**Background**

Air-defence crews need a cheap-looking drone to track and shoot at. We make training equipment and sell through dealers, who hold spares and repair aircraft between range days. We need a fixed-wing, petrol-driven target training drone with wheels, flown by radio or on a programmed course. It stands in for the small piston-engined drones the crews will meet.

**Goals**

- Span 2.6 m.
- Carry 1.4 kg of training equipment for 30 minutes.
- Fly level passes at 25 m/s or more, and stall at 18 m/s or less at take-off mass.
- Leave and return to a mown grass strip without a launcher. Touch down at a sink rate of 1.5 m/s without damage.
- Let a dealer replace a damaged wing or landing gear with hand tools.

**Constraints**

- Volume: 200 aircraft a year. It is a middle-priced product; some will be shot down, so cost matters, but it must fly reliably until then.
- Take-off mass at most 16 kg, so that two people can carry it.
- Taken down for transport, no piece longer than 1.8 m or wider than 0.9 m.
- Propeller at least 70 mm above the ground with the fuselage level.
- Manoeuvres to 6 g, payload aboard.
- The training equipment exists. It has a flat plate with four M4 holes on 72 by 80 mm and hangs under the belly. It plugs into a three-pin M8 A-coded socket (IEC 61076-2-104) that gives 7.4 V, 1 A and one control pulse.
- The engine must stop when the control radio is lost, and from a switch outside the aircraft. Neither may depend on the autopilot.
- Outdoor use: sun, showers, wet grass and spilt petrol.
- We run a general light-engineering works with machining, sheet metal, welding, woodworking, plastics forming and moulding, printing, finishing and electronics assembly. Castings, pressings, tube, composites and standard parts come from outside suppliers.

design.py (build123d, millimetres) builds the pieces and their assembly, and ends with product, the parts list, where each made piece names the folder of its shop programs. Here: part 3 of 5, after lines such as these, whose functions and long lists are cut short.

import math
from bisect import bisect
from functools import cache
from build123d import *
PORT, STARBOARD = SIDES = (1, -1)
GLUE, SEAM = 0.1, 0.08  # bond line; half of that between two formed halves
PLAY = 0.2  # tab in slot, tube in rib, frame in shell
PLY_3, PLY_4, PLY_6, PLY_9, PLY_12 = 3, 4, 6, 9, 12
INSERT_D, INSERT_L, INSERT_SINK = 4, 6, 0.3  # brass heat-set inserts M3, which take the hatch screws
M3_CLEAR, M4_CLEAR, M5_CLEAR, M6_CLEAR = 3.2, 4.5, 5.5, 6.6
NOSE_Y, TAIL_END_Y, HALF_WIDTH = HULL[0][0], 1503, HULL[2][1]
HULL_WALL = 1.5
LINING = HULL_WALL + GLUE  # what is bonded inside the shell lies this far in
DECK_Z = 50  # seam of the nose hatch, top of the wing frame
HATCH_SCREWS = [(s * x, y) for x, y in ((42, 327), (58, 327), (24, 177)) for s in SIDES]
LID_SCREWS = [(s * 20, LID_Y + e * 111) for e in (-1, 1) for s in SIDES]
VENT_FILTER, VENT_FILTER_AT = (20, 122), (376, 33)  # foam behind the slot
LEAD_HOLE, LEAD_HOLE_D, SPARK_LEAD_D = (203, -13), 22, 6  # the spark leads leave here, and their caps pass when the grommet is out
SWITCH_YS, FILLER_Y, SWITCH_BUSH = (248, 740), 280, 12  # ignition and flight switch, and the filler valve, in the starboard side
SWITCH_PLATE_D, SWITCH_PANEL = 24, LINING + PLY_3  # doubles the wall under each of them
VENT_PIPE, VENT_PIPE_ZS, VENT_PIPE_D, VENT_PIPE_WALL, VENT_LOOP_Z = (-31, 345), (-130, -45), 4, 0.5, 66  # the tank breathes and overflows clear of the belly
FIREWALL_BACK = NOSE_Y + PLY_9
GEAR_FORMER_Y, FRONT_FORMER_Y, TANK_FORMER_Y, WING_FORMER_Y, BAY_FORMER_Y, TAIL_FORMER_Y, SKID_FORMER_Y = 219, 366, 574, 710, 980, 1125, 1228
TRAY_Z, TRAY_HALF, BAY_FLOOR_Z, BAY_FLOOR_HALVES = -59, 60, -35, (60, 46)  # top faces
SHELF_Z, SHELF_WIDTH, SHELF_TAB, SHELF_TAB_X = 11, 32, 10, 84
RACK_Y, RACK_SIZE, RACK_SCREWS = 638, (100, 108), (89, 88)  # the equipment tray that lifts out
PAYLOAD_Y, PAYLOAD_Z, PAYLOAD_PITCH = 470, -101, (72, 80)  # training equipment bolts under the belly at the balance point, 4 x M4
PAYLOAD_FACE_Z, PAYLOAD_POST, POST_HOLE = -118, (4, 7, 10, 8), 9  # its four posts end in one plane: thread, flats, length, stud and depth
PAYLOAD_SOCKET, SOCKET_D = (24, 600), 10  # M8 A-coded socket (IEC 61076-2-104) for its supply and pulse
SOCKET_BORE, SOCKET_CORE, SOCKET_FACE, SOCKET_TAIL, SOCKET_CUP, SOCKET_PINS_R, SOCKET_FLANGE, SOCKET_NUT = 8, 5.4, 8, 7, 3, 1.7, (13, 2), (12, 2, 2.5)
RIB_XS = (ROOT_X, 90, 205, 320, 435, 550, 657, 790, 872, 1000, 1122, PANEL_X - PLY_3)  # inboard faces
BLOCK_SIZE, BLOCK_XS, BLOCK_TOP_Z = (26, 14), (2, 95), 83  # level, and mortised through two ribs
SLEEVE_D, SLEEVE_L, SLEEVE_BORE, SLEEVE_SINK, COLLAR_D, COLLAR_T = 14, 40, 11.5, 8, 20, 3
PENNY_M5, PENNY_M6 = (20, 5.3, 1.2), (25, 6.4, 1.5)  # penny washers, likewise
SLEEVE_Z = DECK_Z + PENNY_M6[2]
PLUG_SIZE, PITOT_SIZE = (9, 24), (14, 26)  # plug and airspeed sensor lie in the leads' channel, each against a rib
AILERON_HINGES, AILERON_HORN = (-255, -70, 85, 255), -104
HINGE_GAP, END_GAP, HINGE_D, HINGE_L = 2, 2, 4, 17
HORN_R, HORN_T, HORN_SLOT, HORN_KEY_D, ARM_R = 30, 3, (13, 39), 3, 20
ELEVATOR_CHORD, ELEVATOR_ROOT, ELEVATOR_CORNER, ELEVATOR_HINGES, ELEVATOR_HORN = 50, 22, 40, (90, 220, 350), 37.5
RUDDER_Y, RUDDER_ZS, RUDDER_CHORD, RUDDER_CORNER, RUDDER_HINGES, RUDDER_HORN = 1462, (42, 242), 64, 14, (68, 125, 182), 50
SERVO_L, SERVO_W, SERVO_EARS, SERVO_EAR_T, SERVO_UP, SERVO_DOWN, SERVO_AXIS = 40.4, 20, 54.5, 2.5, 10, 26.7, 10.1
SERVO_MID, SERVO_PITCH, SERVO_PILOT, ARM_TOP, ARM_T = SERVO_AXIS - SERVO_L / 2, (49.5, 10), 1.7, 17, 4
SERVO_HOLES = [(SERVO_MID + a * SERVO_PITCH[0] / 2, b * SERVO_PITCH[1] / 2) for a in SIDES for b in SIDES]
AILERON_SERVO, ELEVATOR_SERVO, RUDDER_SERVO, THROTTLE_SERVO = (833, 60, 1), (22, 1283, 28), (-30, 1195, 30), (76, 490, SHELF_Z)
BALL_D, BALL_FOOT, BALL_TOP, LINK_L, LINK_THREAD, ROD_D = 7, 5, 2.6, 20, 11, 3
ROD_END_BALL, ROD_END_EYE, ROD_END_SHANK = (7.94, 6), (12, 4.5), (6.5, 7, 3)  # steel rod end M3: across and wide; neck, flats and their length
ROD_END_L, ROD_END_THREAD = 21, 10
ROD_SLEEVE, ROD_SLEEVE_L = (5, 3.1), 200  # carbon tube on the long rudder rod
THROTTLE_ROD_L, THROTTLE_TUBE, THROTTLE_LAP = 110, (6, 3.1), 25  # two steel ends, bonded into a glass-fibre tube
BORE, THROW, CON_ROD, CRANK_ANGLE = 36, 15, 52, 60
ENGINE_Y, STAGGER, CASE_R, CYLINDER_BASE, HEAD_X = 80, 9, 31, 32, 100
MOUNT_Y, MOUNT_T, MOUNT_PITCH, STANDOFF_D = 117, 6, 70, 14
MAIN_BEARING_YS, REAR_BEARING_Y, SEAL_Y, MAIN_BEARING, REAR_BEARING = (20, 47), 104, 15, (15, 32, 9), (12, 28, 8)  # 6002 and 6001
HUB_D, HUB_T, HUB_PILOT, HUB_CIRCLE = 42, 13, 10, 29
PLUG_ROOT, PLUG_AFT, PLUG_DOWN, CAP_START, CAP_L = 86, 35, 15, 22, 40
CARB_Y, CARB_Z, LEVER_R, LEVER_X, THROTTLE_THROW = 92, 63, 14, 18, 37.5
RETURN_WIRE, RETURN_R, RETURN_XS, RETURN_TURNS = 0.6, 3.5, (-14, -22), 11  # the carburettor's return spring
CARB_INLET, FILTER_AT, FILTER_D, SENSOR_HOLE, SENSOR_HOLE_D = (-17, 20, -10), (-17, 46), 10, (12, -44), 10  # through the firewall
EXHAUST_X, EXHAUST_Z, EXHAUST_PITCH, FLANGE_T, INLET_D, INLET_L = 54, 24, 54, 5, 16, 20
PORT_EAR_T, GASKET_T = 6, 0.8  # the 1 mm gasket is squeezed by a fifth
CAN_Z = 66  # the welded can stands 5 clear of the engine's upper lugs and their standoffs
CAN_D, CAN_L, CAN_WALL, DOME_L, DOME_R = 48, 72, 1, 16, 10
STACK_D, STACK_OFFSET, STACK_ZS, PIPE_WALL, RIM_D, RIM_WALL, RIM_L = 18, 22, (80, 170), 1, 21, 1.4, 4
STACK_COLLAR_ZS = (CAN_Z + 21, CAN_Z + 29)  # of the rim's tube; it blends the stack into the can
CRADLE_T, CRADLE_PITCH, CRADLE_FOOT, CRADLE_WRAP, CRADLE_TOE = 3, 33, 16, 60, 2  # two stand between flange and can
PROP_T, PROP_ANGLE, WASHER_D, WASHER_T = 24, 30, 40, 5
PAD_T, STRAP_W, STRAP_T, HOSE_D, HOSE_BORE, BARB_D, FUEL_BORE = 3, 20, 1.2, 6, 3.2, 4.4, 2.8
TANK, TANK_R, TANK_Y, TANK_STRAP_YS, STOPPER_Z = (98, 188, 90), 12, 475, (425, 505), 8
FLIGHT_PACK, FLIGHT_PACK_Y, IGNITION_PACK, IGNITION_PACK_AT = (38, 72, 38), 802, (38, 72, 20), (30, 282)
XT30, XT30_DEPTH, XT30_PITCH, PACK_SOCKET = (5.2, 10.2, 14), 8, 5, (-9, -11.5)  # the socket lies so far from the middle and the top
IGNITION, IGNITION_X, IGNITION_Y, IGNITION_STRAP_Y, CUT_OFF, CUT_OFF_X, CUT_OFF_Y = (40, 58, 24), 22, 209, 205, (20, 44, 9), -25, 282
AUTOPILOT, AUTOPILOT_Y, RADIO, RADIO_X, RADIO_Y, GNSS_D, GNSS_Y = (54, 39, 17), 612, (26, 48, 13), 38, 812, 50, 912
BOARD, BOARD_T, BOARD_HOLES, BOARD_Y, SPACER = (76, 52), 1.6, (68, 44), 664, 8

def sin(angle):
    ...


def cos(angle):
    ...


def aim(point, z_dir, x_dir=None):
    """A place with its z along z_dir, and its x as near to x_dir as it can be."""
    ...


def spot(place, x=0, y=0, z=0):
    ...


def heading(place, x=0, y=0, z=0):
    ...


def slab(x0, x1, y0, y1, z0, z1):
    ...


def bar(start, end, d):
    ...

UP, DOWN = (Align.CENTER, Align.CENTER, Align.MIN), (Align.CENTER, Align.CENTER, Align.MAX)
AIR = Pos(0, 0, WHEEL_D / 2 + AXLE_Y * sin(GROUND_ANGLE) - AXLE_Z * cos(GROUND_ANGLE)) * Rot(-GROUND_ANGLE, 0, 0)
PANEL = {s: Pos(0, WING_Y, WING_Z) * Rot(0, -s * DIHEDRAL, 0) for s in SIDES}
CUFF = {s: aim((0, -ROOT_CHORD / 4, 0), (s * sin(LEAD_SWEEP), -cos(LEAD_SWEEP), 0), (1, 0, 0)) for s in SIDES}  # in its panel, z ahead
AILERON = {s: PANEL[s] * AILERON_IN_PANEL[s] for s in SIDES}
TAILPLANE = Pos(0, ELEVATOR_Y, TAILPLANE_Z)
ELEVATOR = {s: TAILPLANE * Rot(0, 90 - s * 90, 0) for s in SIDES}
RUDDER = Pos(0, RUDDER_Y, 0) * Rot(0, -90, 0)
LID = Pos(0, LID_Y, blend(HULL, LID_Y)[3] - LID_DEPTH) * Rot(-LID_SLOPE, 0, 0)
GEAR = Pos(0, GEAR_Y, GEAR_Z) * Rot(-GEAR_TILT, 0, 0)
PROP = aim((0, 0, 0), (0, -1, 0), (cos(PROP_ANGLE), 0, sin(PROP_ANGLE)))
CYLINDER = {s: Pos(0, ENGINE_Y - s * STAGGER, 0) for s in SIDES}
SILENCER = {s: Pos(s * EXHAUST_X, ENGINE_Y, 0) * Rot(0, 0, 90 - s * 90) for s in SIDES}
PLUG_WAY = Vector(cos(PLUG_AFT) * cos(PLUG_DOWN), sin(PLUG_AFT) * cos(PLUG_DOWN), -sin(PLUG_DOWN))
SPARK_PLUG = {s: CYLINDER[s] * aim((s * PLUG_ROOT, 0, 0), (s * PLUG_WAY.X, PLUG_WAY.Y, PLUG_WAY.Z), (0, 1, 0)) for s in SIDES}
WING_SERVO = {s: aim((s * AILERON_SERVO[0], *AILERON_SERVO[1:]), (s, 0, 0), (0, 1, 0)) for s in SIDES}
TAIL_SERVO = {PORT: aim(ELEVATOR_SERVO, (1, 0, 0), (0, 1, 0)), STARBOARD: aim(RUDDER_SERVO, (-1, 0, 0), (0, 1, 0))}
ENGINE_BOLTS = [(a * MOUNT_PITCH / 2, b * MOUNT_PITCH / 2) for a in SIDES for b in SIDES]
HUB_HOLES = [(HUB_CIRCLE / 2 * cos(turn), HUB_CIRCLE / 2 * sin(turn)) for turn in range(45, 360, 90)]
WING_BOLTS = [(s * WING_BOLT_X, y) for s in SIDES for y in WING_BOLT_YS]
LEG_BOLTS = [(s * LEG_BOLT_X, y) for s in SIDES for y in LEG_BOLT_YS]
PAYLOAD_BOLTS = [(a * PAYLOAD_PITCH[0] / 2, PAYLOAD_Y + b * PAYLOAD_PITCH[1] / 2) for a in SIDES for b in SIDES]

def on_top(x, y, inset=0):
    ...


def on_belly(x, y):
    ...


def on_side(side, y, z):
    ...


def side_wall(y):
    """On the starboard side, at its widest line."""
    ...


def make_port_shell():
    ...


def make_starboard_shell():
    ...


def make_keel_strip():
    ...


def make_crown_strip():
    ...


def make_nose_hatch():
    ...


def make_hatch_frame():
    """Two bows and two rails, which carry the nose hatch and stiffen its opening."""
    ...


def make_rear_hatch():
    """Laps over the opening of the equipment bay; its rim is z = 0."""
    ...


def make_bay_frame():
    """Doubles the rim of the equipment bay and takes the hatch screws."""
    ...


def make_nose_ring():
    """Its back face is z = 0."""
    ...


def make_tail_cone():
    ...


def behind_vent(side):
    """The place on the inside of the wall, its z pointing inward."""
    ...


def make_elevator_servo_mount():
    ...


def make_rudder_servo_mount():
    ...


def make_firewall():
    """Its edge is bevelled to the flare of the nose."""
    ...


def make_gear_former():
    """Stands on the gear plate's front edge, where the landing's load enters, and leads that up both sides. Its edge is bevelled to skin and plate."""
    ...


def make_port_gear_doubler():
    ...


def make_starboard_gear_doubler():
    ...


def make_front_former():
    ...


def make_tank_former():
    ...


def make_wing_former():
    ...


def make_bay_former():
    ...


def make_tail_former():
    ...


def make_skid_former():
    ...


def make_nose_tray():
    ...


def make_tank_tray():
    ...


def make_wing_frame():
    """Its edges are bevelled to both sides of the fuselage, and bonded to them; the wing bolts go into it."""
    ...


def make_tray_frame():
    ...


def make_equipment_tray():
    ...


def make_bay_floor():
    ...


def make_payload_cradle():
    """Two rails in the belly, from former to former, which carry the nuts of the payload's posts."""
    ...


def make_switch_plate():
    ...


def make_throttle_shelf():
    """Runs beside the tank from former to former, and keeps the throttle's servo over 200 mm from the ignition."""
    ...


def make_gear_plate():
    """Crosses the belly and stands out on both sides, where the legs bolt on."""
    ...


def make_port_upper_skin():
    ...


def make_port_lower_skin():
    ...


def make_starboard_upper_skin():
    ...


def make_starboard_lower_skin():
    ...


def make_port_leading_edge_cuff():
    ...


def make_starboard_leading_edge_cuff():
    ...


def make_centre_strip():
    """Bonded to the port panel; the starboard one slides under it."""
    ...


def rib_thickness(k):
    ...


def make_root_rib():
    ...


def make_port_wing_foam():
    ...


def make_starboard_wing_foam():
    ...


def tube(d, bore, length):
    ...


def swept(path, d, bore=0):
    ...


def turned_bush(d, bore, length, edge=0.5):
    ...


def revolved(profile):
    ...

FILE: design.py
STANDOFF_L = NOSE_Y - PENNY_M5[2] - MOUNT_Y - MOUNT_T


def make_standoff():
    return turned_bush(STANDOFF_D, M5_CLEAR, STANDOFF_L)


def exhaust_face(middle, hole):
    with BuildSketch() as face:
        with BuildLine():
            lean = math.degrees(math.asin((middle - 7) / (EXHAUST_PITCH / 2)))
            waist = CenterArc((0, 0), middle, 0, lean)
            ear = CenterArc((0, EXHAUST_PITCH / 2), 7, lean, 90 - lean)
            Line(waist @ 1, ear @ 0)
            mirror(about=Plane.YZ)
            mirror(about=Plane.XZ)
        make_face()
        with GridLocations(0, EXHAUST_PITCH, 1, 2):
            Circle(hole / 2, mode=Mode.SUBTRACT)
    return face.sketch


def make_exhaust_flange():
    with BuildPart() as flange:
        with BuildSketch():
            add(exhaust_face(12, 5))
            Circle((INLET_D + PLAY) / 2, mode=Mode.SUBTRACT)
        extrude(amount=FLANGE_T)
    return flange.part


def make_exhaust_gasket():
    with BuildPart() as gasket:
        with BuildSketch():
            add(exhaust_face(10, M5_CLEAR))
            Circle(INLET_D / 2 - PIPE_WALL, mode=Mode.SUBTRACT)
        extrude(amount=GASKET_T)
    return gasket.part


def make_inlet_pipe():
    return tube(INLET_D, INLET_D - 2 * PIPE_WALL, INLET_L)


def make_can_cradle():
    """Seen along the can, whose axis is the origin. With two of these the silencer rocks at over 290 Hz, and the engine's second order ends at 250."""
    r, floor = CAN_D / 2, EXHAUST_Z + GASKET_T + FLANGE_T - CAN_Z
    with BuildPart() as cradle:
        with BuildSketch():
            with BuildLine():
                rim = CenterArc((0, 0), r + CRADLE_TOE, CRADLE_WRAP - 90, -CRADLE_WRAP / 4)
                Line((0, 0), rim @ 0)
                Polyline(rim @ 1, (CRADLE_FOOT / 2, floor), (0, floor))
                mirror(about=Plane.YZ)
            make_face()
            Circle(r, mode=Mode.SUBTRACT)
        extrude(amount=CRADLE_T)
    return cradle.part


def make_silencer_can():
    """Along y; the inlet comes in from below, and the stack leaves above."""
    with BuildPart() as can:
        with BuildSketch(Plane.XZ):
            Circle(CAN_D / 2)
            Circle(CAN_D / 2 - CAN_WALL, mode=Mode.SUBTRACT)
        extrude(amount=CAN_L / 2, both=True)
        with Locations((0, -STAGGER, 0)):
            Cylinder((INLET_D + GLUE) / 2, CAN_D, align=DOWN, mode=Mode.SUBTRACT)
        with Locations((0, -STACK_OFFSET, 0)):
            Cylinder((STACK_D + GLUE) / 2, CAN_D, align=UP, mode=Mode.SUBTRACT)
    return can.part


def make_silencer_dome():
    """Its closed end is z = 0."""
    with BuildPart() as dome:
        for wall, mode in ((0, Mode.ADD), (CAN_WALL, Mode.SUBTRACT)):
            with BuildSketch(Plane.XZ) as section:
                with Locations((0, wall)):
                    Rectangle(CAN_D / 2 - wall, DOME_L, align=(Align.MIN, Align.MIN))
                fillet(section.vertices().group_by(Axis.X)[-1].sort_by(Axis.Y)[0], DOME_R - wall)
            revolve(axis=Axis.Z, mode=mode)
    return dome.part


def make_stack():
    return tube(STACK_D, STACK_D - 2 * PIPE_WALL, STACK_ZS[1] - STACK_ZS[0])


def make_stack_collar():
    """Saddled to the can, whose axis lies along y through the origin."""
    low, high = STACK_COLLAR_ZS
    with BuildPart() as collar:
        with Locations((0, 0, low - CAN_Z)):
            add(tube(RIM_D, RIM_D - 2 * RIM_WALL, high - low))
        add(along_y(CAN_D, -RIM_D, RIM_D), mode=Mode.SUBTRACT)
    return collar.part


def make_stack_rim():
    return tube(RIM_D, RIM_D - 2 * RIM_WALL, RIM_L)


# ---------------------------------------------------------------- Engine, bought as one unit

def along_y(d, y0, y1, x=0, z=0):
    return bar((x, y0, z), (x, y1, z), d)


def make_crankcase():
    with BuildPart() as case:
        add([along_y(2 * CASE_R, ENGINE_Y - 28, MOUNT_Y), along_y(39, HUB_T + 1, ENGINE_Y), along_y(2 * CASE_R + 1.5, ENGINE_Y + 26, ENGINE_Y + 31)])
        for s in SIDES:
            with Locations(CYLINDER[s] * Pos(s * (CYLINDER_BASE - 11), 0, 0)):
                Box(22, 48, 48)
        with BuildSketch(Plane.YZ):  # ribs on the nose
            Polygon((24, -19), (ENGINE_Y - 27, -29), (ENGINE_Y - 27, 29), (24, 19), align=None)
        extrude(amount=2, both=True)
        with BuildSketch(Plane.XZ.offset(-MOUNT_Y)):
            Circle(CASE_R + 1)
            for turn in (45, -45):
                SlotCenterToCenter(MOUNT_PITCH * math.sqrt(2), STANDOFF_D, rotation=turn)
            with Locations(*ENGINE_BOLTS):
                Circle(M5_CLEAR / 2, mode=Mode.SUBTRACT)
        extrude(amount=-MOUNT_T)
        add(slab(-12, 12, CARB_Y + 12, MOUNT_Y + MOUNT_T - 1, 20, CARB_Z + 12))  # reed block and manifold
        add(slab(-5, 5, HUB_T + 1, HUB_T + 11, -25, -15))  # Hall sensor
        add([along_y(54, ENGINE_Y - 23, ENGINE_Y + 23), along_y(MAIN_BEARING[1], SEAL_Y, ENGINE_Y), along_y(MAIN_BEARING[0] + 2, HUB_T, ENGINE_Y),
             along_y(REAR_BEARING[1], ENGINE_Y, REAR_BEARING_Y + REAR_BEARING[2] + 1)], mode=Mode.SUBTRACT)
        for s in SIDES:
            add(CYLINDER[s] * bar((s * 15, 0, 0), (s * 50, 0, 0), BORE + 0.1), mode=Mode.SUBTRACT)
    return case.part


def engine_cylinder(side):
    """Along x from the crank's axis, with its exhaust port on top and its plug leaning aft."""
    dome = THROW + CON_ROD + 17
    with BuildPart() as cylinder:
        with BuildSketch(Plane.YZ.offset(CYLINDER_BASE)):
            RectangleRounded(48, 48, 5)
        extrude(amount=6)
        with Locations(Plane.YZ.offset(CYLINDER_BASE + 6)), GridLocations(38, 38, 2, 2):
            Cylinder(3.5, 4, align=UP)
        add(bar((CYLINDER_BASE, 0, 0), (dome + 8, 0, 0), BORE + 6))
        for k in range(11):
            with BuildSketch(Plane.YZ.offset(44 + 4.6 * k)):
                if k < 5:
                    with Locations((0, -6)):
                        RectangleRounded(44, 46, 12)
                else:
                    RectangleRounded(60, 60, 22)
            extrude(amount=1.6)
        for k in range(-3, 4):
            with BuildSketch(Plane.XY.offset(7.5 * k)):
                with Locations((HEAD_X - 8, 0)):
                    RectangleRounded(16, 54 - 2 * k * k, 6)
            extrude(amount=1, both=True)
        extrude(Pos(EXHAUST_X, 0, EXHAUST_Z) * exhaust_face(10, M5_CLEAR), PORT_EAR_T, dir=(0, 0, -1))
        root = Vector(PLUG_ROOT, 0, 0)
        add(bar(root + PLUG_WAY * 16, root + PLUG_WAY * 40, 20), mode=Mode.SUBTRACT)  # room for the plug spanner
        add([bar(root, root + PLUG_WAY * 16, 18), bar(root, root + PLUG_WAY * (CAP_START + 22), 10)])
        with BuildSketch(Plane(root + PLUG_WAY * 16, z_dir=PLUG_WAY)):
            RegularPolygon(7, 6, major_radius=False)  # spark plug, M10 x 1
        extrude(amount=CAP_START - 16)
        add([bar((0, 0, 0), (dome, 0, 0), BORE + 0.1), bar((dome, 0, 0), (dome + 4, 0, 0), 22),
             bar((EXHAUST_X, 0, 0), (EXHAUST_X, 0, 40), INLET_D - 2)], mode=Mode.SUBTRACT)
        if side == STARBOARD:
            mirror(about=Plane.YZ, mode=Mode.REPLACE)
    return cylinder.part


def make_port_cylinder():
    return engine_cylinder(PORT)


def make_starboard_cylinder():
    return engine_cylinder(STARBOARD)


def crank_pin(side):
    return Vector(side * THROW * cos(CRANK_ANGLE), ENGINE_Y - side * STAGGER, side * THROW * sin(CRANK_ANGLE))


def piston_pin(side):
    pin = crank_pin(side)
    return Vector(pin.X + side * math.sqrt(CON_ROD ** 2 - pin.Z ** 2), pin.Y, 0)


def make_crankshaft():
    with BuildPart() as crank:
        add([along_y(HUB_PILOT, -PROP_T - WASHER_T - 3, 0), along_y(HUB_D, 0, HUB_T), along_y(MAIN_BEARING[0] - 0.04, HUB_T, ENGINE_Y - 22),
             along_y(REAR_BEARING[0] - 0.04, ENGINE_Y + 22, REAR_BEARING_Y + REAR_BEARING[2])])
        add([along_y(44, ENGINE_Y + k * 2 * STAGGER - 4, ENGINE_Y + k * 2 * STAGGER + 4) for k in (-1, 0, 1)])
        add([along_y(12, pin.Y - 5, pin.Y + 5, pin.X, pin.Z) for pin in map(crank_pin, SIDES)])
        with Locations(PROP), Locations(*HUB_HOLES):
            Cylinder(2.5, HUB_T, align=DOWN, mode=Mode.SUBTRACT)
    return crank.part


def make_connecting_rod():
    with BuildPart() as rod:
        with BuildSketch():
            Circle(9.5)
            Rectangle(CON_ROD, 8, align=(Align.MIN, Align.CENTER))
            Circle(6.03, mode=Mode.SUBTRACT)
            with Locations((CON_ROD, 0)):
                Circle(7)
                Circle(4.53, mode=Mode.SUBTRACT)
        extrude(amount=4.5, both=True)
    return rod.part


def make_piston():
    """Its pin lies along y through the origin."""
    with BuildPart() as piston:
        r = BORE / 2
        add(revolved([(r - 2, -11), (r, -11), (r, 11), (r - 1.5, 11), (r - 1.5, 12.5), (r, 12.5), (r, 16), (0, 16), (0, 11), (r - 4, 11), (r - 2, 6)]))
        add([along_y(9, 1 - r, r - 1), along_y(13, 5, r - 1.8), along_y(13, 1.8 - r, -5)])
    return piston.part


def ball_bearing(bore, d, width):
    pitch, ball = (bore + d) / 4, (d - bore) * 0.28
    with BuildPart() as bearing:
        add([tube(d, d - (d - bore) * 0.3, width), tube(bore + (d - bore) * 0.3, bore, width)])
        with Locations((0, 0, width / 2)), PolarLocations(pitch, 9):
            Sphere(ball / 2)
    return bearing.part


def make_main_bearing():
    return ball_bearing(*MAIN_BEARING)


def make_rear_bearing():
    return ball_bearing(*REAR_BEARING)


def make_crank_seal():
    inner, outer = MAIN_BEARING[0] / 2 - 0.7, MAIN_BEARING[1] / 2 + 0.3  # as it comes, before it is pressed in
    return revolved([(inner, 0), (outer, 0), (outer, 4), (outer - 1.5, 4), (outer - 1.5, 1.2), (inner + 1.5, 1.2), (inner + 1.5, 4), (inner, 4)])


def make_carburettor():
    """Its origin is the middle of the butterfly."""
    inlet_x, inlet_y, inlet_z = CARB_INLET
    with BuildPart() as carb:
        Box(26, 24, 26)
        fillet(carb.edges().filter_by(Axis.Y), 3)
        with Locations(aim((0, -12, 0), (0, -1, 0))):
            Cone(10, 15, 12, align=UP)
            Cone(8, 13.5, 12, align=UP, mode=Mode.SUBTRACT)
        with BuildSketch(Plane.XY.offset(13)):  # cover of the diaphragm pump
            RectangleRounded(30, 22, 4)
        extrude(amount=4)
        with Locations((0, 0, 17)), GridLocations(22, 14, 2, 2):
            Cylinder(2.5, 2, align=UP)
        add([bar((-11, 6, inlet_z), (inlet_x - 3, 6, inlet_z), 5.5), along_y(BARB_D, 6, inlet_y, inlet_x, inlet_z)])  # fuel inlet
        add([along_y(FUEL_BORE, 5, inlet_y, inlet_x, inlet_z), bar((inlet_x - 1, 6, inlet_z), (-3, 6, inlet_z), FUEL_BORE),
             bar((-4, 6, inlet_z), (-4, 6, 0), FUEL_BORE - 0.3)], mode=Mode.SUBTRACT)  # way to the jet
        add([along_y(16, -13, 13), bar((-20, 0, 0), (20, 0, 0), 5.1), bar((-14, 0, RETURN_R), (-10, 0, RETURN_R), RETURN_WIRE + 0.1)], mode=Mode.SUBTRACT)
    return carb.part


def make_throttle():
    with BuildPart() as throttle:
        add(bar((RETURN_TIPS[1][0] - 1.5, 0, 0), (LEVER_X, 0, 0), 5))
        with Locations((RETURN_TIPS[1][0], 0, 0)):
            Cylinder(RETURN_WIRE / 2 + 0.05, 6, mode=Mode.SUBTRACT)
        with Locations(Rot(45, 0, 0)):
            Cylinder(7.8, 1)
        with BuildSketch(Plane.YZ.offset(LEVER_X)):
            SlotCenterPoint((0, -LEVER_R / 2), (0, 0), 8)
            with Locations((0, -LEVER_R)):
                Circle(ROD_D / 2, mode=Mode.SUBTRACT)
        extrude(amount=-ARM_T)
    return throttle.part


RETURN_TIPS = ((-10.5, 0, RETURN_R), (RETURN_XS[1] - 1, 0, -2.5))


def make_return_spring():
    """One end lies in the carburettor, the other through the throttle's shaft. It is wound up by half a turn at idle, and shuts the throttle."""
    near, far = RETURN_XS
    pitch = (near - far) / RETURN_TURNS
    start = Plane((near - pitch / 8, 0, 0), x_dir=(0, 1, 1), z_dir=(-1, 0, 0))  # an eighth of a turn at each end leads into the legs
    coil = start * Helix(pitch, near - far - pitch / 4, RETURN_R, mode=Mode.PRIVATE).edge()
    with BuildLine() as path:
        leg = Line(RETURN_TIPS[0], (near + 1, 0, RETURN_R))
        Spline(leg @ 1, coil @ 0, tangents=(leg % 1, coil % 0))
        add(coil)
        bend = Spline(coil @ 1, (RETURN_TIPS[1][0], 0, RETURN_R - 1), tangents=(coil % 1, (0, 0, -1)))
        Line(bend @ 1, RETURN_TIPS[1])
    return swept(path.wire(), RETURN_WIRE)

def make_plug_cap():
    with BuildPart() as cap:
        add(revolved([(5, 0), (8, 0), (8, 6), (7, 7), (7, CAP_L - 12), (0, CAP_L - 12), (0, 23), (5, 23)]))
    return cap.part


def make_cap_elbow():
    """The lead leaves it along x."""
    with BuildPart() as elbow:
        Cylinder(7, 14, align=UP)
        fillet(elbow.edges().sort_by(Axis.Z)[-1], 4)
        add(bar((0, 0, 7), (16, 0, 7), 10))
    return elbow.part


# ---------------------------------------------------------------- Servos, hinges and links

def make_servo_case():
    with BuildPart() as case:
        with BuildSketch(Plane.XY.offset(-SERVO_DOWN)):
            with Locations((SERVO_MID, 0)):
                RectangleRounded(SERVO_L, SERVO_W, 1)
        extrude(amount=SERVO_DOWN + SERVO_UP)
        with BuildSketch():
            with Locations((SERVO_MID, 0)):
                RectangleRounded(SERVO_EARS, SERVO_W, 1.6)
            with Locations(*SERVO_HOLES):
                Circle(1.25, mode=Mode.SUBTRACT)  # eyelets in grommets
        extrude(amount=SERVO_EAR_T)
        with BuildSketch(Plane.XY.offset(SERVO_UP)):
            Circle(6.5)
            with Locations((-8, 0)):
                Circle(5)
        extrude(amount=1.6)
        with Locations((0, 0, SERVO_UP - 2)):
            Cylinder(3, 5, align=UP, mode=Mode.SUBTRACT)
    return case.part


def make_servo_arm():
    """The output shaft with its arm along x."""
    with BuildPart() as arm:
        with Locations((0, 0, SERVO_UP - 1.95)):
            Cylinder(2.95, ARM_TOP - SERVO_UP, align=UP)
        with BuildSketch(Plane.XY.offset(ARM_TOP)):
            Circle(5)
            SlotCenterPoint((ARM_R / 2, 0), (0, 0), 7)
            with Locations((ARM_R, 0)):
                Circle(ROD_D / 2, mode=Mode.SUBTRACT)
        extrude(amount=-ARM_T)
        with Locations((0, 0, ARM_TOP)):
            Cylinder(2.7, 1.5, align=UP)
    return arm.part


def make_hinge_fork():
    """The fixed half of a pinned hinge; the pin lies along x."""
    with BuildPart() as fork:
        Sphere(HINGE_D / 2 - 0.1)
        add([along_y(HINGE_D, -HINGE_L, -2.2), along_y(HINGE_D - 0.6, -2.3, -0.6)])
        Box(1.6, 4.3, 5, mode=Mode.SUBTRACT)
        add(bar((-1.2, 0, 0), (1.2, 0, 0), 1.2))
    return fork.part


def make_hinge_eye():
    with BuildPart() as eye:
        add([along_y(HINGE_D, 2.4, HINGE_L), bar((-0.75, 0, 0), (0.75, 0, 0), 3.2), slab(-0.75, 0.75, 0, 2.5, -1.2, 1.2)])
        add(bar((-1, 0, 0), (1, 0, 0), 1.28), mode=Mode.SUBTRACT)
    return eye.part


def make_link_ball():
    with BuildPart() as ball:
        Sphere(BALL_D / 2)
        Box(10, 10, 2 * BALL_TOP, mode=Mode.INTERSECT)
        Cylinder(2.3, BALL_FOOT, align=DOWN)
        Cylinder(1.55, 12, mode=Mode.SUBTRACT)
    return ball.part


def make_link_socket():
    with BuildPart() as socket:
        Cylinder(5.2, 3.6)
        add([bar((5.5, 0, 0), (LINK_L, 0, 0), 5.5), slab(3, 6, -2, 2, -1.8, 1.8)])
        Sphere(BALL_D / 2 + 0.03, mode=Mode.SUBTRACT)
        add(bar((LINK_L - LINK_THREAD, 0, 0), (LINK_L, 0, 0), ROD_D), mode=Mode.SUBTRACT)
    return socket.part


def make_rod_end_ball():
    d, wide = ROD_END_BALL
    with BuildPart() as ball:
        Sphere(d / 2)
        Box(d, wide, d, mode=Mode.INTERSECT)
        with Locations(Rot(90, 0, 0)):
            Cylinder(ROD_D / 2, wide, mode=Mode.SUBTRACT)
    return ball.part


def make_rod_end():
    """All steel, as it works between the silencers; its shank points down."""
    (eye, wide), (neck, flats, high), ball = ROD_END_EYE, ROD_END_SHANK, ROD_END_BALL[0]
    with BuildPart() as end:
        with Locations(Rot(90, 0, 0)):
            Cylinder(eye / 2, wide)
        fillet(end.edges().filter_by(GeomType.CIRCLE), 0.15 * wide)
        with Locations((0, 0, -ROD_END_L)):
            Cylinder(neck / 2, ROD_END_L - ball / 4 - eye / 4, align=UP)
        with BuildSketch(Plane.XY.offset(-ROD_END_L)):
            RegularPolygon(flats / 2, 6, major_radius=False)
        extrude(amount=high)
        with Locations((0, 0, -ROD_END_L)):
            Cylinder(ROD_D / 2, ROD_END_THREAD, align=UP, mode=Mode.SUBTRACT)
        with Locations(*[Location((0, s * wide / 2, 0), (90, 0, 0)) for s in SIDES]):
            Cylinder(0.35 * ball + 0.15 * eye, 0.1 * wide, mode=Mode.SUBTRACT)  # the race lies a little below the eye's faces
        Sphere(ball / 2 + 0.03, mode=Mode.SUBTRACT)
    return end.part


class Linkage:
    """A servo, its arm, and the rod from the arm's ball to the ball on a horn or lever."""

    def __init__(self, servo, arm_way, far_ball, horn=None):
        self.servo, self.horn = servo, horn
        self.arm = aim(servo.position, heading(servo, z=1), arm_way)
        self.balls = [self.arm * Pos(ARM_R, 0, ARM_TOP + BALL_FOOT), far_ball]
        near, far = (ball.position for ball in self.balls)
        self.way = (far - near).normalized()
        self.sockets = [aim(ball.position, self.way * s, heading(ball, z=1)) * Rot(0, -90, 0) * Rot(180, 0, 0) for ball, s in zip(self.balls, SIDES)]
        self.length = round((far - near).length - 2 * (LINK_L - LINK_THREAD + 2))
        self.rod = aim((near + far) / 2 - self.way * (self.length / 2), self.way)


def surface_linkage(servo, arm_way, surface, x, out, ball_side=1):
    """The horn stands at x on the side out of the surface; its ball lies toward ball_side along the hinge."""
    horn = surface * aim((x - out * HORN_T / 2, 0, 0), (out, 0, 0), (0, 1, 0))
    ball = surface * aim((x + ball_side * (HORN_T / 2 + BALL_FOOT), 0, out * HORN_R), (ball_side, 0, 0), (0, 1, 0))
    return Linkage(servo, arm_way, ball, horn)


CARB = Pos(0, CARB_Y, CARB_Z)
THROTTLE_SERVO_PLACE = Pos(*THROTTLE_SERVO) * Rot(0, 0, 90)
LINKAGES = {
    "port aileron": surface_linkage(PANEL[PORT] * WING_SERVO[PORT], heading(PANEL[PORT], z=-1), AILERON[PORT], AILERON_HORN, -1),
    "starboard aileron": surface_linkage(PANEL[STARBOARD] * WING_SERVO[STARBOARD], heading(PANEL[STARBOARD], z=-1), AILERON[STARBOARD], AILERON_HORN, 1),
    "elevator": surface_linkage(TAIL_SERVO[PORT], (0, 0, -1), ELEVATOR[PORT], ELEVATOR_HORN, 1),
    "rudder": surface_linkage(TAIL_SERVO[STARBOARD], (0, 0, 1), RUDDER, RUDDER_HORN, 1),
    "throttle": Linkage(THROTTLE_SERVO_PLACE, (-1, 0, 0), CARB * aim((LEVER_X + ROD_END_BALL[1] / 2, 0, -LEVER_R), (1, 0, 0))),
}


THROTTLE_TUBE_L = LINKAGES["throttle"].length - 2 * (THROTTLE_ROD_L - THROTTLE_LAP)


def pushrod(length):
    with BuildPart() as rod:
        Cylinder(ROD_D / 2, length, align=UP)
    return rod.part


def make_aileron_rod():
    return pushrod(LINKAGES["port aileron"].length)


def make_elevator_rod():
    return pushrod(LINKAGES["elevator"].length)


def make_rudder_rod():
    return pushrod(LINKAGES["rudder"].length)


def make_rudder_rod_sleeve():
    """With it the rod buckles at 400 N; the servo pushes with 120."""
    return tube(*ROD_SLEEVE, ROD_SLEEVE_L)


def make_throttle_rod():
    return pushrod(THROTTLE_ROD_L)


def make_throttle_tube():
    """It doesn't conduct, so no spark noise travels along the rod."""
    return tube(*THROTTLE_TUBE, THROTTLE_TUBE_L)


# ---------------------------------------------------------------- Fuel and electrics

def rounded_box(size, r):
    with BuildPart() as box:
        Box(*size, align=UP)
        fillet(box.edges(), r)
    return box.part


def make_tank():
    wide, long, high = TANK
    with BuildPart() as tank:
        add([rounded_box(TANK, TANK_R), along_y(30, -long / 2 - 6, -long / 2 + 1, 0, high / 2 + STOPPER_Z)])
        add(Pos(0, 0, 1.2) * rounded_box([size - 2.4 for size in TANK], TANK_R - 1.2), mode=Mode.SUBTRACT)
        add(along_y(26, -long / 2 - 7, -long / 2 + 2, 0, high / 2 + STOPPER_Z), mode=Mode.SUBTRACT)
    return tank.part


STOPPER_PIPES = {"feed": (0, 7), "vent": (6.5, -1), "fill": (-3, -7)}


def make_tank_stopper():
    """Bung with three pipes: the weighted pickup, the vent riser, and a dip tube to the lowest corner, which fills and empties the tank.
    Its origin is on the tank's front, 8 mm above the middle."""
    long, high = TANK[1], TANK[2] / 2
    clunk = Vector(0, long - 34, 8 - high - STOPPER_Z)
    inner_ends = {"feed": clunk, "vent": (STOPPER_PIPES["vent"][0], 24, high - STOPPER_Z - 5), "fill": (-28, long - 14, 5 - high - STOPPER_Z)}
    with BuildPart() as stopper:
        add([along_y(26, -6, 3), along_y(30, -8, -6), along_y(11, clunk.Y - 3, clunk.Y + 18, 0, clunk.Z)])
        for name, (x, z) in STOPPER_PIPES.items():
            add([along_y(BARB_D, -16, 14, x, z), bar((x, 11, z), inner_ends[name], 5)])
        for name, (x, z) in STOPPER_PIPES.items():
            add([along_y(FUEL_BORE, -16, 12, x, z), bar((x, 11, z), inner_ends[name], FUEL_BORE)], mode=Mode.SUBTRACT)
        add(along_y(FUEL_BORE + 1, clunk.Y - 2, clunk.Y + 18, 0, clunk.Z), mode=Mode.SUBTRACT)
    return stopper.part


def make_fuel_filter():
    r, barb, bore = FILTER_D / 2, BARB_D / 2, FUEL_BORE / 2
    return revolved([(bore, -8), (barb, -8), (barb, -2), (r + 1.5, -2), (r + 1.5, 0), (r, 0), (r, 16), (barb, 16), (barb, 22), (bore, 22),
                     (bore, 14), (r - 1.5, 14), (r - 1.5, 0), (bore, 0)])


def make_filler_valve():
    r, barb, bore = SWITCH_BUSH / 2, BARB_D / 2, FUEL_BORE / 2
    return revolved([(0, -9), (bore, -9), (bore, -20), (barb, -20), (barb, -13), (r, -13), (r, 0), (r + 2.5, 0), (r + 2.5, 2), (2.5, 2), (2.5, -5), (0, -5)])


def make_vent_pipe():
    return tube(VENT_PIPE_D, VENT_PIPE_D - 2 * VENT_PIPE_WALL, VENT_PIPE_ZS[1] - VENT_PIPE_ZS[0])


def make_lead_grommet():
    """Slit along one side, so that it goes round the spark lead; the skin's outside is z = 0."""
    r, bore = LEAD_HOLE_D / 2, SPARK_LEAD_D / 2
    return revolved([(bore, -HULL_WALL - 2.5), (r - 1, -HULL_WALL - 2.5), (r + 1.5, -HULL_WALL), (r + 0.4, -HULL_WALL), (r + 0.4, 0), (r + 1.5, 0), (r + 1, 1.2), (bore, 1.2)])


def make_sensor_grommet():
    """Slit along one side, so that it goes round the lead; its flange lies on z = 0."""
    r = SENSOR_HOLE_D / 2 + 0.2
    return revolved([(2, -PLY_9), (r - 0.7, -PLY_9), (r, 1 - PLY_9), (r, 0), (r + 2, 0), (r + 2, 1.5), (2, 1.5)])


def from_stopper(pipe, y):
    x, z = STOPPER_PIPES[pipe]
    start = spot(STOPPER, x, -9, z)
    return start, Vector(start.X, y, start.Z)


# The corners of each hose, from barb to barb: the pickup through the filter to the carburettor, the vent and the filler.
# All their ends behind the firewall lie under the nose hatch. The vent loops above the tank, and the filler lies above the fuel as the aircraft stands.
STOPPER = Pos(0, TANK_Y - TANK[1] / 2, TRAY_Z + PAD_T + TANK[2] / 2 + STOPPER_Z)
FILTER = aim((FILTER_AT[0], NOSE_Y, FILTER_AT[1]), (0, 1, 0), (0, 0, 1))
FILLER = side_wall(FILLER_Y)
HOSES = {
    "Feed hose": [*from_stopper("feed", 320), spot(FILTER, z=95), spot(FILTER, z=16)],
    "Carburettor hose": [spot(FILTER, z=-2), spot(FILTER, z=-20), *(spot(CARB * Pos(0, y, 0), *CARB_INLET) for y in (10, -7))],
    "Vent hose": [*from_stopper("vent", VENT_PIPE[1]), (STOPPER_PIPES["vent"][0], VENT_PIPE[1], VENT_LOOP_Z), (*VENT_PIPE, VENT_LOOP_Z), (*VENT_PIPE, VENT_PIPE_ZS[1] - 7)],
    "Filler hose": [*from_stopper("fill", 325), spot(FILLER, z=-55), spot(FILLER, z=-13)],
}


def hose_path(name):
    with BuildLine() as path:
        FilletPolyline(*HOSES[name], radius=3 * HOSE_D)
    return path.wire()


def hose(name):
    return swept(hose_path(name), HOSE_D, HOSE_BORE)


def strap(size, r):
    """Round a thing of that size, its pad and the tray; the tray's top is z = 0."""
    with BuildPart() as band:
        for out, mode in ((STRAP_T, Mode.ADD), (0, Mode.SUBTRACT)):
            with BuildSketch(Plane.XZ) as loop:
                with Locations((0, -PLY_3 - out)):
                    Rectangle(size[0] + 2 * out, size[2] + PAD_T + PLY_3 + 2 * out, align=(Align.CENTER, Align.MIN))
                fillet(loop.vertices().group_by(Axis.Y)[-1], r + out)
                fillet(loop.vertices().group_by(Axis.Y)[0], 0.8 + out)
            extrude(amount=STRAP_W / 2, both=True, mode=mode)
    return band.part


def make_tank_strap():
    return strap(TANK, TANK_R)


def make_flight_pack_strap():
    return strap(FLIGHT_PACK, 9)


def make_ignition_pack_strap():
    return strap(IGNITION_PACK, 9)


def make_ignition_strap():
    return strap(IGNITION, 2)


def pad(wide, long):
    with BuildPart() as foam:
        with BuildSketch():
            RectangleRounded(wide, long, 3)
        extrude(amount=PAD_T)
    return foam.part


def make_vent_filter():
    return pad(*VENT_FILTER)


def make_tank_pad():
    return pad(TANK[0] - 8, TANK[1] - 12)


def make_large_pad():
    return pad(34, 52)


def make_small_pad():
    return pad(20, 40)


def pack_socket(size):
    """The mouth of the XT30 socket in a pack's rear end; plus is the upper pin."""
    return aim((PACK_SOCKET[0], size[1] / 2, size[2] + PACK_SOCKET[1]), (0, 1, 0), (1, 0, 0))


def make_battery_plug():
    """The two leads, with their contacts, lie in its two bores."""
    with BuildPart() as plug:
        with BuildSketch(Plane.XY.offset(-XT30_DEPTH)):
            RectangleRounded(XT30[0] + 0.04, XT30[1] + 0.04, 1)
            with GridLocations(0, XT30_PITCH, 1, 2):
                Circle(1.8, mode=Mode.SUBTRACT)
        extrude(amount=XT30[2])
    return plug.part


def cell_pack(size):
    with BuildPart() as pack:
        with BuildSketch(Plane.XZ):
            RectangleRounded(size[0], size[2], 9, align=(Align.CENTER, Align.MIN))
        extrude(amount=size[1] / 2, both=True)
        with BuildSketch(Plane(pack_socket(size))):
            RectangleRounded(*XT30[:2], 1)
        extrude(amount=-XT30_DEPTH, mode=Mode.SUBTRACT)
    return pack.part


def make_flight_pack():
    return cell_pack(FLIGHT_PACK)


def make_ignition_pack():
    return cell_pack(IGNITION_PACK)


def make_ignition_unit():
    return rounded_box(IGNITION, 2)


def make_cut_off_switch():
    return rounded_box(CUT_OFF, 2)


def socketed_box(size, sockets):
    """A case with keyed sockets in its top, at these x and y."""
    with BuildPart() as unit:
        add(rounded_box(size, 2))
        with Locations(*[(x, y, size[2]) for x, y in sockets]):
            Box(8, 4, 3, align=DOWN, mode=Mode.SUBTRACT)
    return unit.part


AUTOPILOT_SOCKETS = {"board": (12, 12), "receiver": (19, -2), "radio": (-19, -2), "satellites": (-6, 12), "airspeed": (-6, -12)}


def make_autopilot():
    return socketed_box(AUTOPILOT, AUTOPILOT_SOCKETS.values())


RADIO_SOCKETS = {"autopilot": (0, 7 - RADIO[1] / 2), "cut-off": (0, 15 - RADIO[1] / 2)}


def radio(aerial, *sockets):
    with BuildPart() as unit:
        add(socketed_box(RADIO, [RADIO_SOCKETS[name] for name in sockets]))
        add(bar((0, RADIO[1] / 2 - 7, RADIO[2] - 1), (0, RADIO[1] / 2 - 7, RADIO[2] + aerial[1]), aerial[0]))
    return unit.part


def make_receiver():
    return radio((2, 45), "autopilot", "cut-off")


def make_data_radio():
    return radio((8, 80), "autopilot")


def make_satellite_receiver():
    with BuildPart() as puck:
        Cylinder(GNSS_D / 2, 15, align=UP)
        fillet(puck.edges().sort_by(Axis.Z)[-1], 6)
    return puck.part


def make_wing_plug():
    """z = 0 is the chord plane."""
    with BuildPart() as plug:
        with Locations((0, 0, -4)):
            Box(*PLUG_SIZE, 12, align=DOWN)
        with Locations((0, 0, -16)):
            Box(PLUG_SIZE[0] - 2, PLUG_SIZE[1] - 2, 12, align=DOWN)
    return plug.part


def make_pitot():
    """Probe on a mast under its sensor; z = 0 is the chord plane."""
    with BuildPart() as pitot:
        Box(*PITOT_SIZE, 14, align=DOWN)
        add([bar((0, 4, -13), (0, 4, -30), 6), along_y(4, -26, 4, 0, -27)])
        add(along_y(1.5, -27, -10, 0, -27), mode=Mode.SUBTRACT)
    return pitot.part


def make_switch():
    """Its shoulder is z = 0."""
    with BuildPart() as switch:
        Box(15, 28, 18, align=DOWN)
        Cylinder(SWITCH_BUSH / 2, 10, align=UP)
        add(bar((0, 0, 8.5), (0, 3.5, 25.5), 4))
        with Locations((0, 0, -18)), GridLocations(0, 18, 1, 2):
            Box(6, 1, 6, align=DOWN)
    return switch.part


def make_payload_socket():
    """Its flange seats on z = 0, inside the skin."""
    with BuildPart() as shell:
        with Locations((0, 0, -SOCKET_TAIL)):
            Cylinder(SOCKET_D / 2, SOCKET_TAIL + SOCKET_FACE, align=UP)
        Cylinder(SOCKET_FLANGE[0] / 2, SOCKET_FLANGE[1], align=DOWN)
        chamfer(shell.faces().sort_by(Axis.Z)[-1].edges(), 0.4)
        Cylinder(SOCKET_BORE / 2, 40, mode=Mode.SUBTRACT)
    return shell.part


def make_socket_insert():
    with BuildPart() as insert:
        with Locations((0, 0, -SOCKET_TAIL)):
            Cylinder(SOCKET_BORE / 2 - 0.03, SOCKET_FACE, align=UP)
            Cylinder(SOCKET_CORE / 2, SOCKET_TAIL + SOCKET_FACE - 0.5, align=UP)
        with Locations((0, SOCKET_CORE / 2, SOCKET_FACE)):
            Box(0.9, 0.7, 2 * SOCKET_TAIL, mode=Mode.SUBTRACT)  # keyway
        with PolarLocations(SOCKET_PINS_R, 3, 30):
            Cylinder(0.73, 40, mode=Mode.SUBTRACT)
    return insert.part


def make_socket_contacts():
    back, front = -SOCKET_TAIL - SOCKET_CUP, SOCKET_FACE - 0.8
    with BuildPart() as contacts:
        with Locations((0, 0, back)), PolarLocations(SOCKET_PINS_R, 3, 30):
            Cylinder(0.7, front - back, align=UP)
            Cylinder(0.52, SOCKET_CUP - 0.8, align=UP, mode=Mode.SUBTRACT)
        with Locations((0, 0, front)), PolarLocations(SOCKET_PINS_R, 3, 30):
            Cylinder(0.52, SOCKET_TAIL, align=DOWN, mode=Mode.SUBTRACT)
    return contacts.part


def make_socket_nut():
    flats, seat, high = SOCKET_NUT
    with BuildPart() as nut:
        with Locations((0, 0, seat)):
            add(hexagon(SOCKET_D + 0.08, flats, high))
    return nut.part


def make_power_board():
    with BuildPart() as board:
        with BuildSketch():
            RectangleRounded(*BOARD, 3)
            with GridLocations(*BOARD_HOLES, 2, 2):
                Circle(M3_CLEAR / 2, mode=Mode.SUBTRACT)
        extrude(amount=BOARD_T)
    return board.part


# ---------------------------------------------------------------- Standard parts

# Bonding nuts: thread, height, base, sheet, barrel
BOND_M4, BOND_M5, BOND_M6 = (4, 8, 14, 1, 5.3), (5, 8, 17, 1.2, 6.8), (6, 7.5, 25, 1.5, 10)


def bonding_nut(m, high, base, sheet, barrel):
    """The epoxy keys through the holes in its base."""
    with BuildPart() as nut:
        Cylinder(base / 2, sheet, align=UP)
        with PolarLocations((base + barrel) / 4, 6):
            Cylinder(base / 14, sheet, align=UP, mode=Mode.SUBTRACT)
        with Locations((0, 0, sheet)):
            Cylinder(barrel / 2, high, align=DOWN)
        Cylinder(m / 2, 3 * high, mode=Mode.SUBTRACT)
    return nut.part


def hexagon_bar(flats, length):
    with BuildPart() as piece:
        Cylinder(0.59 * flats, length, align=UP)
        chamfer(piece.edges().filter_by(GeomType.CIRCLE), 0.08 * flats)  # turned ends, which cut the hexagon's corners
        with BuildSketch():
            RegularPolygon(flats / 2, 6, major_radius=False, rotation=30)
        extrude(amount=length, mode=Mode.INTERSECT)
    return piece.part


def make_board_spacer():
    with BuildPart() as spacer:
        add(hexagon_bar(5.5, SPACER))
        Cylinder(3 / 2, SPACER, align=UP, mode=Mode.SUBTRACT)  # M3 right through
    return spacer.part


def make_payload_post():
    """Its shoulder is z = 0, and the payload's plate lies on its other end."""
    (d, flats, length, stud), pitch = PAYLOAD_POST, 0.7
    with BuildPart() as post:
        add(hexagon_bar(flats, length))
        with Locations((0, 0, length)):
            Cylinder(d / 2, stud, align=DOWN, mode=Mode.SUBTRACT)
        Cylinder(d / 2 - 0.65 * pitch, 1.5 * pitch, align=DOWN)  # undercut
        with Locations((0, 0, -1.5 * pitch)):
            Cylinder(d / 2, stud - 1.5 * pitch, align=DOWN)
        chamfer(post.edges().group_by(Axis.Z)[0], 0.6 * pitch)
    return post.part


def make_hatch_insert():
    with BuildPart() as insert:
        Cylinder(INSERT_D / 2, INSERT_L, align=DOWN)
        Cylinder(3 / 2, INSERT_L, align=DOWN, mode=Mode.SUBTRACT)
    return insert.part


def cap_screw(d, length):
    head = {3: 5.5, 4: 7, 5: 8.5, 6: 10}[d]
    with BuildPart() as screw:
        Cylinder(head / 2, d, align=UP)
        chamfer(screw.edges().sort_by(Axis.Z)[-1], d / 12)
        Cylinder(d / 2, length, align=DOWN)
        with BuildSketch(Plane.XY.offset(d)):
            RegularPolygon(0.4 * d, 6, major_radius=False)
        extrude(amount=-0.55 * d, mode=Mode.SUBTRACT)
    return screw.part


def pan_screw(d, length, head, high, point=0):
    with BuildPart() as screw:
        Cylinder(head / 2, high, align=UP)
        fillet(screw.edges().sort_by(Axis.Z)[-1], 0.45 * high)
        add(revolved([(0, 0), (0, -length), (d / 2 - 0.4 * d * bool(point), -length), (d / 2, (point or 0.1) - length), (d / 2, 0)]))
        with Locations((0, 0, high)):
            for turn in (0, 90):
                Box(0.55 * head, 0.13 * head, 0.5 * high, rotation=(0, 0, turn), align=DOWN, mode=Mode.SUBTRACT)
    return screw.part


def tapping_screw(d, length):
    return pan_screw(d, length, 1.9 * d, 0.83 * d, 0.8 * d)


def hexagon(d, flats, high, collar=0):
    with BuildPart() as nut:
        with BuildSketch():
            RegularPolygon(flats / 2, 6, major_radius=False)
        extrude(amount=high)
        if collar:
            Cylinder(0.47 * flats, high + collar, align=UP)
        Cylinder(d / 2, 3 * high + 3 * collar, mode=Mode.SUBTRACT)
    return nut.part


# ---------------------------------------------------------------- Where the pieces stand, in aircraft axes

def former(y, thick):
    return Pos(0, y + thick, 0) * Rot(90, 0, 0)


def rib_places(k):
    return [PANEL[s] * Plane.YZ.offset(s * RIB_XS[k] - (s < 0) * rib_thickness(k)).location for s in SIDES]


def along_span(side, x, y, z):
    return PANEL[side] * aim((side * x, y, z), (side, 0, 0))


def on_pad(x, y, floor):
    return Pos(x, y, floor + PAD_T)


def bolt_block(side, y):
    return Pos(0, y, BLOCK_TOP_Z - BLOCK_SIZE[1] / 2) * Rot(0, 0, 90 - side * 90)


def sideways(side, x, y, z):
    return aim((side * x, y, z), (side, 0, 0), (0, 1, 0))


HOSE_ENDS = [aim(corners[end], Vector(corners[after]) - Vector(corners[end])) for corners in HOSES.values() for end, after in ((0, 1), (-1, -2))]
BOARD_PLACE = Pos(0, BOARD_Y, TRAY_Z + SPACER)
BOARD_POSTS = [Pos(a * BOARD_HOLES[0] / 2, BOARD_Y + b * BOARD_HOLES[1] / 2, TRAY_Z) for a in SIDES for b in SIDES]
ELBOW = {s: SPARK_PLUG[s] * Pos(0, 0, CAP_START + CAP_L - 12) * Rot(0, 0, s * 10) for s in SIDES}
SURFACE_HINGES = {"port aileron": (AILERON[PORT], AILERON_HINGES), "starboard aileron": (AILERON[STARBOARD], AILERON_HINGES),
                  "elevator": (TAILPLANE, [s * x for s in SIDES for x in ELEVATOR_HINGES]), "rudder": (RUDDER, RUDDER_HINGES)}
HINGES = [frame * Pos(x, 0, 0) for frame, xs in SURFACE_HINGES.values() for x in xs]
CONTROLS = list(LINKAGES.values())
SWITCHES = [side_wall(y) * Pos(0, 0, -SWITCH_PANEL) for y in SWITCH_YS]
PACKS = [on_pad(0, FLIGHT_PACK_Y, BAY_FLOOR_Z) * Rot(0, 0, 180), on_pad(*IGNITION_PACK_AT, TRAY_Z)]
PACK_PLUGS = [pack * pack_socket(size) for pack, size in zip(PACKS, (FLIGHT_PACK, IGNITION_PACK))]
EXHAUST_PORTS = [SILENCER[s] * Pos(0, -STAGGER, EXHAUST_Z) for s in SIDES]
EXHAUST_EARS = [port * Pos(0, s * e * EXHAUST_PITCH / 2, -PORT_EAR_T) * Rot(180, 0, 0) for s, port in zip(SIDES, EXHAUST_PORTS) for e in SIDES]
WING_SEATS = [Pos(x, y, SLEEVE_Z + SLEEVE_L - SLEEVE_SINK) for x, y in WING_BOLTS]
HATCH_SEATS = [on_top(x, y) for x, y in HATCH_SCREWS + LID_SCREWS]
LEAD_GROMMETS = {s: on_side(s, *LEAD_HOLE) for s in SIDES}
SOCKET = on_belly(*PAYLOAD_SOCKET)
THROTTLE_LINK = LINKAGES["throttle"]
THROTTLE_RODS = [socket * aim((tip, 0, 0), (1, 0, 0)) for socket, tip in zip(THROTTLE_LINK.sockets, (LINK_L - LINK_THREAD + 2, ROD_END_L - ROD_END_THREAD + 1))]
HUB_SCREWS = [PROP * Pos(x, y, PROP_T + WASHER_T) for x, y in HUB_HOLES]

if __name__ == "__main__":
    def put(piece, *places):
        return [AIR * place * piece for place in places]

    HERE = Location()
    FLIP = Rot(180, 0, 0)
    assembly = Compound(children=[
        *put(make_port_shell(), HERE),  # Port shell
        *put(make_starboard_shell(), HERE),  # Starboard shell
        *put(make_keel_strip(), HERE),  # Keel strip
        *put(make_crown_strip(), HERE),  # Crown strip
        *put(make_nose_hatch(), HERE),  # Nose hatch
        *put(make_hatch_frame(), HERE),  # Hatch frame
        *put(make_rear_hatch(), LID),  # Rear hatch
        *put(make_bay_frame(), LID),  # Bay frame
        *put(make_nose_ring(), former(NOSE_Y, 0)),  # Nose ring
        *put(make_tail_cone(), HERE),  # Tail cone
        *put(make_vent_filter(), *map(behind_vent, SIDES)),  # Vent filter
        *put(make_lead_grommet(), *LEAD_GROMMETS.values()),  # Lead grommet
        *put(make_elevator_servo_mount(), TAIL_SERVO[PORT]),  # Elevator servo mount
        *put(make_rudder_servo_mount(), TAIL_SERVO[STARBOARD]),  # Rudder servo mount
        *put(make_firewall(), former(NOSE_Y, PLY_9)),  # Firewall
        *put(make_gear_former(), former(GEAR_FORMER_Y, PLY_9)),  # Gear former
        *put(make_front_former(), former(FRONT_FORMER_Y, PLY_4)),  # Front former
        *put(make_tank_former(), former(TANK_FORMER_Y, PLY_4)),  # Tank former
        *put(make_wing_former(), former(WING_FORMER_Y, PLY_4)),  # Wing former
        *put(make_bay_former(), former(BAY_FORMER_Y, PLY_4)),  # Bay former
        *put(make_tail_former(), former(TAIL_FORMER_Y, PLY_4)),  # Tail former
        *put(make_skid_former(), former(SKID_FORMER_Y, PLY_4)),  # Skid former
        *put(make_nose_tray(), Pos(0, 0, TRAY_Z - PLY_3)),  # Nose tray
        *put(make_tank_tray(), Pos(0, 0, TRAY_Z - PLY_3)),  # Tank tray
        *put(make_wing_frame(), Pos(0, 0, DECK_Z - PLY_6)),  # Wing frame
        *put(make_tray_frame(), Pos(0, 0, TRAY_Z - PLY_3 - PLY_6)),  # Tray frame
        *put(make_equipment_tray(), Pos(0, RACK_Y, TRAY_Z - PLY_3)),  # Equipment tray
        *put(make_bay_floor(), Pos(0, 0, BAY_FLOOR_Z - PLY_3)),  # Bay floor
        *put(make_throttle_shelf(), Pos(0, 0, SHELF_Z - PLY_6)),  # Throttle shelf
        *put(make_gear_plate(), GEAR),  # Gear plate
        *put(make_port_gear_doubler(), HERE),  # Port gear doubler
        *put(make_starboard_gear_doubler(), HERE),  # Starboard gear doubler
        *put(make_payload_cradle(), HERE),  # Payload cradle
        *put(make_switch_plate(), *[side_wall(y) * Pos(0, 0, -SWITCH_PANEL) for y in (*SWITCH_YS, FILLER_Y)]),  # Switch plate
        *put(bonding_nut(*BOND_M4), *[Pos(x, y, PAYLOAD_Z) for x, y in PAYLOAD_BOLTS]),  # Payload captive nut
        *put(make_payload_post(), *[Pos(x, y, PAYLOAD_FACE_Z + PAYLOAD_POST[2]) * FLIP for x, y in PAYLOAD_BOLTS]),  # Payload post
        *put(make_payload_socket(), SOCKET * Pos(0, 0, -LINING)),  # Payload socket
        *put(make_socket_insert(), SOCKET * Pos(0, 0, -LINING)),  # Socket insert
        *put(make_socket_contacts(), SOCKET * Pos(0, 0, -LINING)),  # Socket contacts
        *put(make_socket_nut(), SOCKET * Pos(0, 0, -SOCKET_NUT[1])),  # Socket nut
        *put(bonding_nut(*BOND_M5), *[aim((x, FIREWALL_BACK, z), (0, 1, 0), (1, 0, 0)) for x, z in ENGINE_BOLTS]),  # Firewall captive nut
        *put(bonding_nut(*BOND_M4), *[GEAR * Pos(x, y, PLY_12) for x, y in LEG_BOLTS]),  # Gear captive nut
        *put(bonding_nut(*BOND_M6), *[Pos(x, y, DECK_Z - PLY_6) * FLIP for x, y in WING_BOLTS]),  # Wing captive nut
        *put(tube(*PENNY_M6), *[Pos(x, y, DECK_Z) for x, y in WING_BOLTS]),  # Wing seat washer
        *put(make_hatch_insert(), *[seat * Pos(0, 0, -LINING - INSERT_SINK) for seat in HATCH_SEATS]),  # Hatch insert
        *put(pan_screw(3, 10, 5.6, 2.4), *HATCH_SEATS[:4]),  # Hatch screw
        *put(pan_screw(3, 10, 5.6, 2.4), *HATCH_SEATS[4:6], *[seat * Pos(0, 0, LINING) for seat in HATCH_SEATS[6:]]),  # Painted screw

        *put(make_port_upper_skin(), PANEL[PORT]),  # Port upper skin
        *put(make_port_lower_skin(), PANEL[PORT]),  # Port lower skin
        *put(make_starboard_upper_skin(), PANEL[STARBOARD]),  # Starboard upper skin
        *put(make_starboard_lower_skin(), PANEL[STARBOARD]),  # Starboard lower skin
        *put(make_port_leading_edge_cuff(), PANEL[PORT] * CUFF[PORT]),  # Port leading edge cuff
        *put(make_starboard_leading_edge_cuff(), PANEL[STARBOARD] * CUFF[STARBOARD]),  # Starboard leading edge cuff
        *put(make_port_wing_foam(), PANEL[PORT]),  # Port wing foam
        *put(make_starboard_wing_foam(), PANEL[STARBOARD]),  # Starboard wing foam
        *put(make_centre_strip(), HERE),  # Centre strip
        *put(make_root_rib(), *rib_places(0)),  # Root rib
